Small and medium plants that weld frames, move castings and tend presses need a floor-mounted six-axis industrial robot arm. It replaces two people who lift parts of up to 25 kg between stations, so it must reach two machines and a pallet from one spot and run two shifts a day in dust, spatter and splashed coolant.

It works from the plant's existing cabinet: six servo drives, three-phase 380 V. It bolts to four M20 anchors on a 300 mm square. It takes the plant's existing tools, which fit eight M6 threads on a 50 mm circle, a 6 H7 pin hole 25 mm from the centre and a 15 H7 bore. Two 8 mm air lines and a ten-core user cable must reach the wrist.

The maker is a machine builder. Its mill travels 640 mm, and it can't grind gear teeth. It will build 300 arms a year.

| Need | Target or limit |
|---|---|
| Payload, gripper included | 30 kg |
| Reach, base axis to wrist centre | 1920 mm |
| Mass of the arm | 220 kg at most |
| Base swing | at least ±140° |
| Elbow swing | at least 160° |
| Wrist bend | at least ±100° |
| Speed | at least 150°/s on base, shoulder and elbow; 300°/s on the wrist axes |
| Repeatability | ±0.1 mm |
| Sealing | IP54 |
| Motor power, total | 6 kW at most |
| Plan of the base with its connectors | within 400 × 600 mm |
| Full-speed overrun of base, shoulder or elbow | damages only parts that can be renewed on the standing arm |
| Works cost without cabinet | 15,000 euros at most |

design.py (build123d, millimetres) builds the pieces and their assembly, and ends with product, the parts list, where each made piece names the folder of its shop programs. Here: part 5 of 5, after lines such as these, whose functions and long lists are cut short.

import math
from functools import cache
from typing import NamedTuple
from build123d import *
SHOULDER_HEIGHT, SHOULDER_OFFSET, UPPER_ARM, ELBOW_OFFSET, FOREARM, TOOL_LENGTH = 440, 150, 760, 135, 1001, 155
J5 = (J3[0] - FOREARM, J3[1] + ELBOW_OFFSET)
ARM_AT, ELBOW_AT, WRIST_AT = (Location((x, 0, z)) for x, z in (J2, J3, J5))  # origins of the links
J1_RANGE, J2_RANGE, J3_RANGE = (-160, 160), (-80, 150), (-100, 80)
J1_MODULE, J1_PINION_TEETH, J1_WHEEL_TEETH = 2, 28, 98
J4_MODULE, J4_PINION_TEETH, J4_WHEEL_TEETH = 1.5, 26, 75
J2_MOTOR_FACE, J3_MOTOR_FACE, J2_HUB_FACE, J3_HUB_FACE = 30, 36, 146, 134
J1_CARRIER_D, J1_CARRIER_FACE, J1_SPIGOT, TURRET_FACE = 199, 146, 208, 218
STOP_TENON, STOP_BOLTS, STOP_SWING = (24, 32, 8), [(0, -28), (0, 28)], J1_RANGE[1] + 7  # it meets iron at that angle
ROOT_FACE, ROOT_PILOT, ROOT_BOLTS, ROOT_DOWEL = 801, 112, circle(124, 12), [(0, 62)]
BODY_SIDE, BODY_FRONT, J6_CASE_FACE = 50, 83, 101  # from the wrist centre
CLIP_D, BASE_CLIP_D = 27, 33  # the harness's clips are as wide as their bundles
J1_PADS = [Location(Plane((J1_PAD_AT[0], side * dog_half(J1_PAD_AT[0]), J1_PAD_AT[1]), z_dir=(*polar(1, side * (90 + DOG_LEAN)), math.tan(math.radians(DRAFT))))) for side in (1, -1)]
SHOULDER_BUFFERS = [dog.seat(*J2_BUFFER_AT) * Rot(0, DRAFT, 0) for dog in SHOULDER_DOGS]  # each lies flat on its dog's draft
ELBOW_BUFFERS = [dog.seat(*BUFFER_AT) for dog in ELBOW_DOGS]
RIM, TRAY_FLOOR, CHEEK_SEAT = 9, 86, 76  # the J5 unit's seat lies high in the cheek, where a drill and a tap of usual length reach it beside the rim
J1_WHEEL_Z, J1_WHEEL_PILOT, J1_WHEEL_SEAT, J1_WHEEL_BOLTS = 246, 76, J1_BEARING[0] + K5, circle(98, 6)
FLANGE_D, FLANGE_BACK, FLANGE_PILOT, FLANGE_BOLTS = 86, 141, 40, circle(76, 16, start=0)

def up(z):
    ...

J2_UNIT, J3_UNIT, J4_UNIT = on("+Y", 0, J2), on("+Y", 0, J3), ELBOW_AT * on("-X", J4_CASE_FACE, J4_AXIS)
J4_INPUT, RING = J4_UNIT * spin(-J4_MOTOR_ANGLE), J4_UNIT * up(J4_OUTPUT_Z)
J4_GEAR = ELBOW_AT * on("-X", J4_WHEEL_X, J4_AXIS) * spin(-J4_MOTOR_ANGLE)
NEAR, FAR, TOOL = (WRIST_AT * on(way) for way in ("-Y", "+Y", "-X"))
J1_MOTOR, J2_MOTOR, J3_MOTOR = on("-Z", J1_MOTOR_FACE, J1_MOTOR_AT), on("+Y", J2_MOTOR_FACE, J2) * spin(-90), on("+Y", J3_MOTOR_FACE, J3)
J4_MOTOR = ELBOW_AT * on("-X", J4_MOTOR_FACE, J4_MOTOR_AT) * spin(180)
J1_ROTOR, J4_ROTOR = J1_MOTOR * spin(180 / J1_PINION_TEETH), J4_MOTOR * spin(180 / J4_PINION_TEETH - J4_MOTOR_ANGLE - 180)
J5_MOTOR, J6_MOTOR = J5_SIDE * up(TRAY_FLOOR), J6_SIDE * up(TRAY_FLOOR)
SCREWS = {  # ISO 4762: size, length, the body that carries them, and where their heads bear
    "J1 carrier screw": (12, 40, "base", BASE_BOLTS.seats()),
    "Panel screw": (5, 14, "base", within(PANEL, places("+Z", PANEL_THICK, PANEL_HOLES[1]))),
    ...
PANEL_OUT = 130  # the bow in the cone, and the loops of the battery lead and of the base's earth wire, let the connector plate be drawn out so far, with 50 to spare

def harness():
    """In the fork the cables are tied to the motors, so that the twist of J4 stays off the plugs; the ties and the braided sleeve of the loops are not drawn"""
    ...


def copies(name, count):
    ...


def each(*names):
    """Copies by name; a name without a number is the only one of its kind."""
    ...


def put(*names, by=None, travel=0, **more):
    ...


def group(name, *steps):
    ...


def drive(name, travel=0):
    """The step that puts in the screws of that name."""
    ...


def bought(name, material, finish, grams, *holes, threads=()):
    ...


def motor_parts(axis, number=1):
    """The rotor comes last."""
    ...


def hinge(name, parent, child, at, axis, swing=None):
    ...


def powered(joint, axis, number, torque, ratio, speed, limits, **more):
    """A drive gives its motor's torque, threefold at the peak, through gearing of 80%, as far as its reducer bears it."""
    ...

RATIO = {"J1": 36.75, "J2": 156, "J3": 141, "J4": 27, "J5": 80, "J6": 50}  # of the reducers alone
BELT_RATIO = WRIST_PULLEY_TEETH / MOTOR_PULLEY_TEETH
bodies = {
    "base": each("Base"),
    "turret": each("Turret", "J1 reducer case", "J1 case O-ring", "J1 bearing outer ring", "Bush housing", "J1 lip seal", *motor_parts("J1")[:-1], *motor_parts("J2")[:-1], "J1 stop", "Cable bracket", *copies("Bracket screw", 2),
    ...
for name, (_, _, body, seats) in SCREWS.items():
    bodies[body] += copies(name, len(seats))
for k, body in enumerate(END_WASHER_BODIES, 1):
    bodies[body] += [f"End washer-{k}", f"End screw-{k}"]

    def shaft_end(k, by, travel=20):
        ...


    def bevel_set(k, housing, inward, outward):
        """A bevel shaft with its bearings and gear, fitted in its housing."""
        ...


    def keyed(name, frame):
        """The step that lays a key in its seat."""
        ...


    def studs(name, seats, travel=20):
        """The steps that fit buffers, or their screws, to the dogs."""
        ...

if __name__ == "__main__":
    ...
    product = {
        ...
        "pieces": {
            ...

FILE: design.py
            "Harness clip": bought(f"rubber-lined P-clip, {CLIP_D} mm", "steel", "black rubber", 18), "Base clip": bought(f"rubber-lined P-clip, {BASE_CLIP_D} mm", "steel", "black rubber", 21),
            "Bracket screw": {"bought": "ISO10642 M5x12"}, "End screw": {"bought": "ISO4762 M4x12"},
            **{name: {"bought": f"ISO4762 M{d}x{length}"} for name, (d, length, _, _) in SCREWS.items()}},
        "bodies": bodies,
        # The neck seal is stretched onto its seat, and lip seals and dowels are sold oversize; all stand here as pressed
        # Flange sealant closes the side covers, the forearm's seam and the faces of the J4 output ring, the wrist body, the J6 housing and the trunnion; it is not drawn
        "joins": [[*each(a, b), "press"] for a, b in (
            ("J1 sleeve", "Base"), ("J1 liner", "J1 sleeve"), ("Lead grommet", "Base"), ("J4 sleeve", "J4 output ring"), ("J4 liner", "Elbow housing"), ("Seam liner", "Forearm tube"),
            ("Bush housing", "Turret"), *[(name, "Bush housing") for name in copies("Cable bush", 2)], ("J1 lip seal", "Bush housing"), ("J4 lip seal", "Elbow housing"), ("Neck seal", "J1 reducer carrier"),
            ("J1 bearing inner ring", "J1 wheel"), ("J4 bearing inner ring", "J4 wheel"), *[(f"Bevel bearing inner ring-{n}", f"Bevel shaft-{(n + 1) // 2}") for n in range(1, 5)],
            ("Hub dowel-1", "Base"), ("Hub dowel-2", "Upper arm"), ("Elbow dowel", "Upper arm"), ("Dowel-1", "J4 output ring"), ("Dowel-2", "Wrist fork"), ("Dowel-3", "Wrist body"))],
        # The ranges are the controller's, and the brakes hold the pose; buffers on cast dogs stand 2 degrees beyond both ends of J1, J2 and J3
        "joints": [
            hinge("J1", "base", "turret", up(TURRET_FACE), "+Z", list(J1_RANGE)), hinge("J1 input", "turret", "J1 input", up(J1_WHEEL_Z), "+Z"), hinge("J1 rotor", "turret", "J1 rotor", J1_MOTOR, "+Z"),
            hinge("J2", "turret", "upper arm", J2_UNIT * up(J2_HUB_FACE), "-Y", list(J2_RANGE)), hinge("J2 rotor", "turret", "J2 rotor", J2_MOTOR, "-Y"),
            hinge("J3", "upper arm", "elbow", J3_UNIT * up(J3_HUB_FACE), "-Y", list(J3_RANGE)), hinge("J3 rotor", "elbow", "J3 rotor", J3_MOTOR, "-Y"),
            hinge("J4", "elbow", "forearm", RING, "-X", [-150, 150]), hinge("J4 input", "elbow", "J4 input", J4_GEAR, "-X"), hinge("J4 rotor", "elbow", "J4 rotor", J4_MOTOR, "-X"),
            hinge("J5", "forearm", "wrist", WRIST_AT, "-Y", [-110, 110]), hinge("J5 input", "forearm", "J5 input", NEAR * up(TRAY_FLOOR), "-Y"), hinge("J5 rotor", "forearm", "J5 rotor", J5_MOTOR, "-Y"),
            hinge("J6", "wrist", "flange", TOOL * up(FLANGE_BACK), "-X", [-360, 360]), hinge("J6 shaft", "wrist", "J6 shaft", TOOL * up(BODY_FRONT), "-X"),
            hinge("cross shaft", "wrist", "cross shaft", FAR * up(BODY_SIDE), "+Y"), hinge("J6 rotor", "forearm", "J6 rotor", J6_MOTOR, "+Y")],
        "couples": [
            {"follows": "J1 input", "drive": "J1", "ratio": -RATIO["J1"], "between": each("J1 reducer input", "J1 reducer carrier"), "unit": True},
            {"follows": "J1 rotor", "drive": "J1 input", "ratio": -J1_WHEEL_TEETH / J1_PINION_TEETH, "between": each("J1 pinion", "J1 wheel")},
            {"follows": "J2 rotor", "drive": "J2", "ratio": RATIO["J2"], "between": each("J2 input gear", "J2 reducer output"), "unit": True},
            {"follows": "J3 rotor", "drive": "J3", "ratio": -RATIO["J3"], "between": each("J3 input gear", "J3 reducer output"), "unit": True},
            {"follows": "J4 input", "drive": "J4", "ratio": RATIO["J4"], "between": each("J4 reducer input", "J4 reducer output"), "unit": True},
            {"follows": "J4 rotor", "drive": "J4 input", "ratio": -J4_WHEEL_TEETH / J4_PINION_TEETH, "between": each("J4 pinion", "J4 wheel")},
            {"follows": "J5 input", "drive": "J5", "ratio": -RATIO["J5"], "between": each("J5 reducer input", "J5 reducer output"), "unit": True},
            {"follows": "J5 rotor", "drive": "J5 input", "between": each("Motor pulley-1", "Wrist pulley-1"), "belt": "J5 belt-1"},
            {"follows": "J6 shaft", "drive": "J6", "ratio": -RATIO["J6"], "between": each("J6 reducer input", "J6 reducer output"), "unit": True},
            {"follows": "cross shaft", "drive": "J6 shaft", "ratio": -1, "between": each("Mitre gear-1", "Mitre gear-2")},
            {"follows": "J6 rotor", "drive": "cross shaft", "between": each("Motor pulley-2", "Wrist pulley-2"), "belt": "J6 belt-1"}],  # the J6 motor also turns with J5, which carries the cross shaft
        # The forearm's main bearing bears 3610 N m of tilt, and a third of that in running. Weight asks 460, and with the centrifugal load of J1 at full speed 841;
        # the brakes of J1 and J3 together bring 1630, and a run into a J3 buffer 2900
        "drives": [
            powered("J1", "J1", 1, 8.3, RATIO["J1"] * J1_WHEEL_TEETH / J1_PINION_TEETH, 186, (1176, 2940)), powered("J2", "J2", 1, 11.5, RATIO["J2"], 170, (1600, 4000)),
            powered("J3", "J3", 1, 6.4, RATIO["J3"], 200, (784, 1500)),  # the reducer bears 1960; the drive is held to 1500, so that its ramps spare the forearm's bearing
            powered("J4", "J4", 1, 1.27, RATIO["J4"] * J4_WHEEL_TEETH / J4_PINION_TEETH, 452, (98, 245)), powered("J5", "Wrist", 1, 1.27, RATIO["J5"] * BELT_RATIO, 330, (82, 178)),
            powered("J6", "Wrist", 2, 1.27, RATIO["J6"] * BELT_RATIO, 450, (51, 127), **{"with": "J5"})],
        "tools": [{"on": "Tool flange-1", "at": [J5[0] - TOOL_LENGTH, 0, J5[1]], "payload_kg": 30}],
        # Rails, all from the controller's cabinet, which holds the fuses, and whose two-channel stop circuit cuts the drives and drops the brakes:
        #   380 V three-phase from six servo drives, 5.3 kW in all, to the power connector: J1 7.5 A (23 A peak), J2 10.5 A (29 A), J3 5.8 A (13 A) on 4 x 1.5 mm2; J4 to J6 1.7 A (5.1 A) on 4 x 0.5 mm2.
        #     At the axes' full speeds the windings generate 265 (J1), 294 (J2), 313 (J3) and at most 265 V (J4 to J6), which leaves the voltage for rated current
        #   24 V, 4 A, one switched output to each brake (20 W on J1 to J3, 10 W on J4 to J6), a pair in that motor's power cable; on J4 the pair branches to a plug of its own
        #   5 V, 1.2 A, to the encoder connector: one shielded cable to each encoder; its data pair also carries the winding's temperature, on which the drive trips
        #   3.6 V, 0.15 mA, from the fused cell on the battery board to the encoder connector, and on in the six encoder cables: it keeps the turn counts while the cabinet is off,
        #     and is changed under a lid of its own; each axis has a pair of zero marks, by which a lost count is set again
        #   protective earth from the power connector to a screw on the plate and to one on the base, each on bare metal with a toothed washer, and a core in each power cable; ten user cores and two air lines from the plate to the fork
        # In this order: power and encoder of J1, J2 and J3; power, brake and encoder of J4; power and encoder of J5 and J6; user cable; air lines; earth of plate and base; battery lead
        "cables": harness(),
        "order": [
            put("Base"), put("J1 sleeve", by="+Z", travel=60), put("J1 liner", by="+Z", travel=190), put("Hub dowel-1", by="+Z", travel=30),
            put("Drain screw", by="+Y", travel=20), *studs("Stop pad", J1_PADS),
            # The reducer's centre gear comes loose: it stands on the anvil while the bearing is pressed onto the wheel, and only then goes in between the planets
            group("J1 centre gear", put("J1 reducer input"), put("J1 wheel", by="+Z", travel=30), drive("J1 wheel screw"), put("J1 bearing inner ring", "J1 bearing outer ring", by="+Z", travel=20)),
            group("J1 unit", put("J1 reducer case", "J1 reducer carrier"), put("J1 case O-ring", by="+Z", travel=40), put("J1 carrier O-ring", by="-Z", travel=20), put("@J1 centre gear", by="+Z", travel=50)),
            group("turret", put("Turret"), put("Bush housing", by="-Z", travel=100), put("J1 lip seal", by="-Z", travel=90), put("@J1 unit", by="-Z", travel=90), drive("J1 case screw"), put("Neck seal", by="-Z", travel=30),
                  put("J1 stop", path=[[0, 0, -STOP_TENON[2]], [-90, 0, 0]]), drive("Stop screw")),
            put("@turret", by="+Z", travel=170), drive("J1 carrier screw", 140),
            group("J1 motor", put(*motor_parts("J1")), put("Motor O-ring-1", by="-Z", travel=60), keyed("Large key-1", J1_ROTOR), put("J1 pinion", by="-Z", travel=50), put("Pinion washer", by="-Z", travel=20), drive("J1 pinion screw")),
            put("@J1 motor", by="+Z", travel=70), drive("J1 motor screw", 270), put("Cable bracket", by="-Y", travel=100), put(*copies("Bracket screw", 2), by="+Z", travel=60),
            put("Grease nipple-1", by="-Y", travel=130), put("Grease nipple-2", by="+Y", travel=20), *studs("J2 buffer", SHOULDER_BUFFERS), *studs("Buffer screw", SCREWS["Buffer screw"][3], 70),
            group("J2 unit", put("J2 reducer case", "J2 reducer output"), put("J2 case O-ring", by="-Y", travel=30), put("J2 hub O-ring", by="+Y", travel=20)),
            put("@J2 unit", by="+Y", travel=40), drive("J2 case screw"),
            group("J2 motor", put(*motor_parts("J2")), put("Motor O-ring-2", by="+Y", travel=60), keyed("Large key-2", J2_MOTOR), put("J2 input gear", by="+Y", travel=50), drive("J2 gear screw")),
            put("@J2 motor", by="-Y", travel=200), drive("J2 motor screw", 260),
            group("upper arm", put("Upper arm"), put("Hub dowel-2", "Elbow dowel", by="-Y", travel=70), put("Grease nipple-3", "Grease plug-3", by="+Y", travel=30)),
            put("@upper arm", by="+Y", travel=70), drive("J2 hub screw"),
            group("J3 unit", put("J3 reducer case", "J3 reducer output"), put("J3 case O-ring", by="-Y", travel=45), put("J3 hub O-ring", by="+Y", travel=20)),
            group("J3 motor", put(*motor_parts("J3")), put("Motor O-ring-3", by="+Y", travel=60), keyed("Large key-3", J3_MOTOR), put("J3 input gear", by="+Y", travel=50), drive("J3 gear screw")),
            group("J4 wheel", put("J4 wheel"), put("J4 bearing inner ring", "J4 bearing outer ring", by="+X", travel=20)),
            group("J4 unit", put("J4 reducer case", "J4 reducer output", "J4 reducer input"), put("J4 case O-ring-1", by="+X", travel=40), put("J4 case O-ring-2", by="-X", travel=30),
                  put("@J4 wheel", by="+X", travel=20), drive("J4 wheel screw")),
            group("J4 motor", put(*motor_parts("J4")), put("J4 motor O-ring", by="-X", travel=30), keyed("Motor key-1", J4_ROTOR), put("J4 pinion", by="-X", travel=30), *shaft_end(1, "-X")),
            group("J4 ring", put("J4 output ring"), put("J4 sleeve", by="-X", travel=135), put("Dowel-1", by="-X", travel=20)),
            group("elbow", put("Elbow housing"), put("@J3 unit", by="+Y", travel=70), drive("J3 case screw"), put("@J3 motor", by="-Y", travel=170), drive("J3 motor screw", 240),
                  put("J4 liner", by="-X", travel=90), put("J4 lip seal", by="-X", travel=135), put("@J4 unit", by="-X", travel=125), put("Main bearing outer ring", "Main bearing inner ring", by="-X", travel=55),
                  drive("J4 case screw"), put("@J4 ring", by="-X", travel=130), drive("Main bearing screw"), drive("Ring screw"),
                  put("@J4 motor", by="+X", travel=200), drive("J4 motor screw", 160), put("Grease nipple-4", by="+Y", travel=20), *studs("J3 buffer", ELBOW_BUFFERS),
                  put("Grease plug-1", by="-Y", travel=20), put("Grease plug-2", by="+X", travel=20)),
            put("@elbow", by="-Y", travel=70), drive("J3 hub screw"),
            group("trunnion", *bevel_set(1, "Trunnion", "-Y", "+Y")),
            group("J6 drive", *bevel_set(2, "J6 housing", "+X", "-X")),
            group("wrist body", put("Wrist body"), put("Grease plug-4", by="+X", travel=20)),
            *[group(f"{axis} motor", put(*motor_parts("Wrist", k)), put(f"Motor plate-{k}", by=out, travel=40), drive(f"{axis} motor screw", 130), put(f"Motor key-{k + 1}", by="+X", travel=20))
              for axis, k, out in (("J5", 1, "-Y"), ("J6", 2, "+Y"))],
            group("tube", put("Forearm tube"), put("Seam liner", by="-X", travel=40)),
            group("forearm", put("Wrist fork"), put("Dowel-2", by="+X", travel=20), put("@tube", by="+X", travel=40), drive("Seam screw", 350),
                  put("@wrist body", by="-X", travel=160), put("Dowel-3", by="-Y", travel=70),  # it is pressed through the near cheek's bore, against an anvil in the far one
                  put("J5 reducer case", "J5 reducer output", "J5 reducer input", by="-Y", travel=70), drive("J5 case screw"), drive("J5 output screw", 170),
                  put("@trunnion", by="+Y", travel=100), drive("Trunnion screw", 70), put("J5 bearing inner ring", "J5 bearing outer ring", by="+Y", travel=50),
                  put("Trunnion circlip", by="+Y", travel=30), put("Bearing retainer", by="+Y", travel=30), drive("Retainer screw"),
                  put("@J6 drive", by="-X", travel=90), drive("J6 housing screw"), put("J6 reducer case", "J6 reducer output", "J6 reducer input", by="-X", travel=30), drive("J6 case screw"), *shaft_end(7, "-X", 40),
                  put("Small O-ring", by="-X", travel=20), put("Tool flange", by="-X", travel=20), drive("Flange screw"),
                  put(*copies("Air outlet", 2), "Wrist socket", by="+Z", travel=40), put("Hub key-1", by="+X", travel=12)),
            put("@forearm", by="-X", travel=30),
            # The root screws are laid in beside the ribs; a straight key then clears the tube's widest place by 1.6 mm
            *[{"put": [f"Root screw-{k}" for k, (y, _) in enumerate(ROOT_BOLTS, 1) if y * side > 0], "path": [[-32, 0, 0], [0, side * 80, 0]]} for side in (-1, 1)],
            # The harness is drawn in now, through open bores, from each motor toward the base: its plugs stay at the motors, and its other ends are bare crimp contacts.
            # The slit bushes, their half rings and the clips then close round it, and the fork's ends are joined while the motor bay is empty and open
            put("Elbow bush", by="+X", travel=160), put(*copies("Elbow bush ring", 2), by="+X", travel=160), drive("Elbow bush screw", 160),
            put("Harness clip-4", by="+Y", travel=20), drive("Elbow clip screw"), put("Harness clip-2", "Harness clip-3", by="+Y", travel=20), drive("Arm clip screw", 50),
            *[put(name, path=[[0, 0, lift], [0, 180, 0]]) for name, lift in (("Cable bush-1", 12), ("Cable bush-2", 8), ("Bush ring-2", 2), ("Bush ring-1", 2))], drive("Bush screw"), put("Harness clip-1", by="+Z", travel=20), drive("Turret clip screw"),
            put("Power plug-1", "Encoder plug-1", "Power plug-3", "Encoder plug-3", by="+X", travel=20), put("Power plug-2", "Encoder plug-2", by="+Z", travel=20),
            put("J4 power plug", "J4 brake plug", "J4 encoder plug", by="-Y", travel=20),
            *[put(name, path=[[0, 0, -22], [0, side * 80, 0]]) for name, side in (("Air elbow-1", -1), ("Air elbow-2", 1), ("User plug", 1))],
            put("@J5 motor", by="-Y", travel=160), drive("J5 plate screw"), put("Wrist plug-1", "Wrist encoder plug-1", by="+Y", travel=70),
            put("@J6 motor", by="+Y", travel=160), drive("J6 plate screw"), put("Wrist plug-2", "Wrist encoder plug-2", by="-Y", travel=70),
            *[step for k, axis, out in ((1, "J5", "-Y"), (2, "J6", "+Y")) for step in (
                put(f"Motor pulley-{k}", by=out, travel=30), *shaft_end(k + 1, out), put(f"Wrist pulley-{k}", by=out, travel=30), *shaft_end(k + 3, out),
                put(f"{axis} belt", by=out, travel=20), put(f"Side cover-{k}", by=out, travel=30), drive(("Near", "Far")[k - 1] + " cover screw"))],
            put("Lead grommet", *copies("Standoff", 4), by="+Y", travel=50), put("Battery board", by="+Y", travel=40), drive("Board screw", 40),
            put("Lid gasket", by="+Y", travel=20), put("Battery lid", by="+Y", travel=20), drive("Lid screw"),
            put("Earth washer-2", by="+X", travel=50), put("Earth lug-2", by="+X", travel=50), drive("Base earth screw", 50),
            # The plate is wired outside the box: the contacts click into its inserts, and its clip closes on the bundle
            group("panel", put("Connector plate"), put("Power connector", "Encoder connector", "User socket", *copies("Air inlet", 2), by="+X", travel=30), drive("Connector screw"), put(*copies("Panel nut", 3), by="-X", travel=20),
                  put("Earth washer-1", by="-X", travel=20), put("Earth lug-1", by="-X", travel=20), drive("Earth screw"),
                  put("Relief bracket", by="-X", travel=20), drive("Relief screw"), put("Base clip", by="+Z", travel=20), drive("Base clip screw")),
            put("Connector gasket", by="+X", travel=20), put("@panel", by="+X", travel=PANEL_OUT), drive("Panel screw"),
            put("Floor gasket", by="-Z", travel=20), put("Floor plate", by="-Z", travel=20), drive("Floor screw")],
        "show": [
            {"move": {"J1": -50, "J2": 45, "J3": -5, "J5": 50}, "seconds": 1.2}, {"move": {"J2": 62, "J3": -10, "J5": 38}, "seconds": 0.6}, {"move": {"J2": 10, "J3": -15, "J5": 60}, "seconds": 0.9},
            {"move": {"J1": 115, "J4": 90, "J6": 180}, "seconds": 1.5}, {"move": {"J2": 40, "J3": 0, "J4": 0, "J5": 50, "J6": 90}, "seconds": 0.9},
            {"move": {"J1": 0, "J2": 0, "J3": 0, "J5": 0, "J6": 0}, "seconds": 1.2}],
        "stands": False, "mounted": ["Base-1"],  # on four M20 anchors, in a guarded cell
        "spec": {"grams": 220000, "ip": 54, "mates": [["Tool flange-1", "PCD 50"], ["Base-1", "holes 300"]]}}
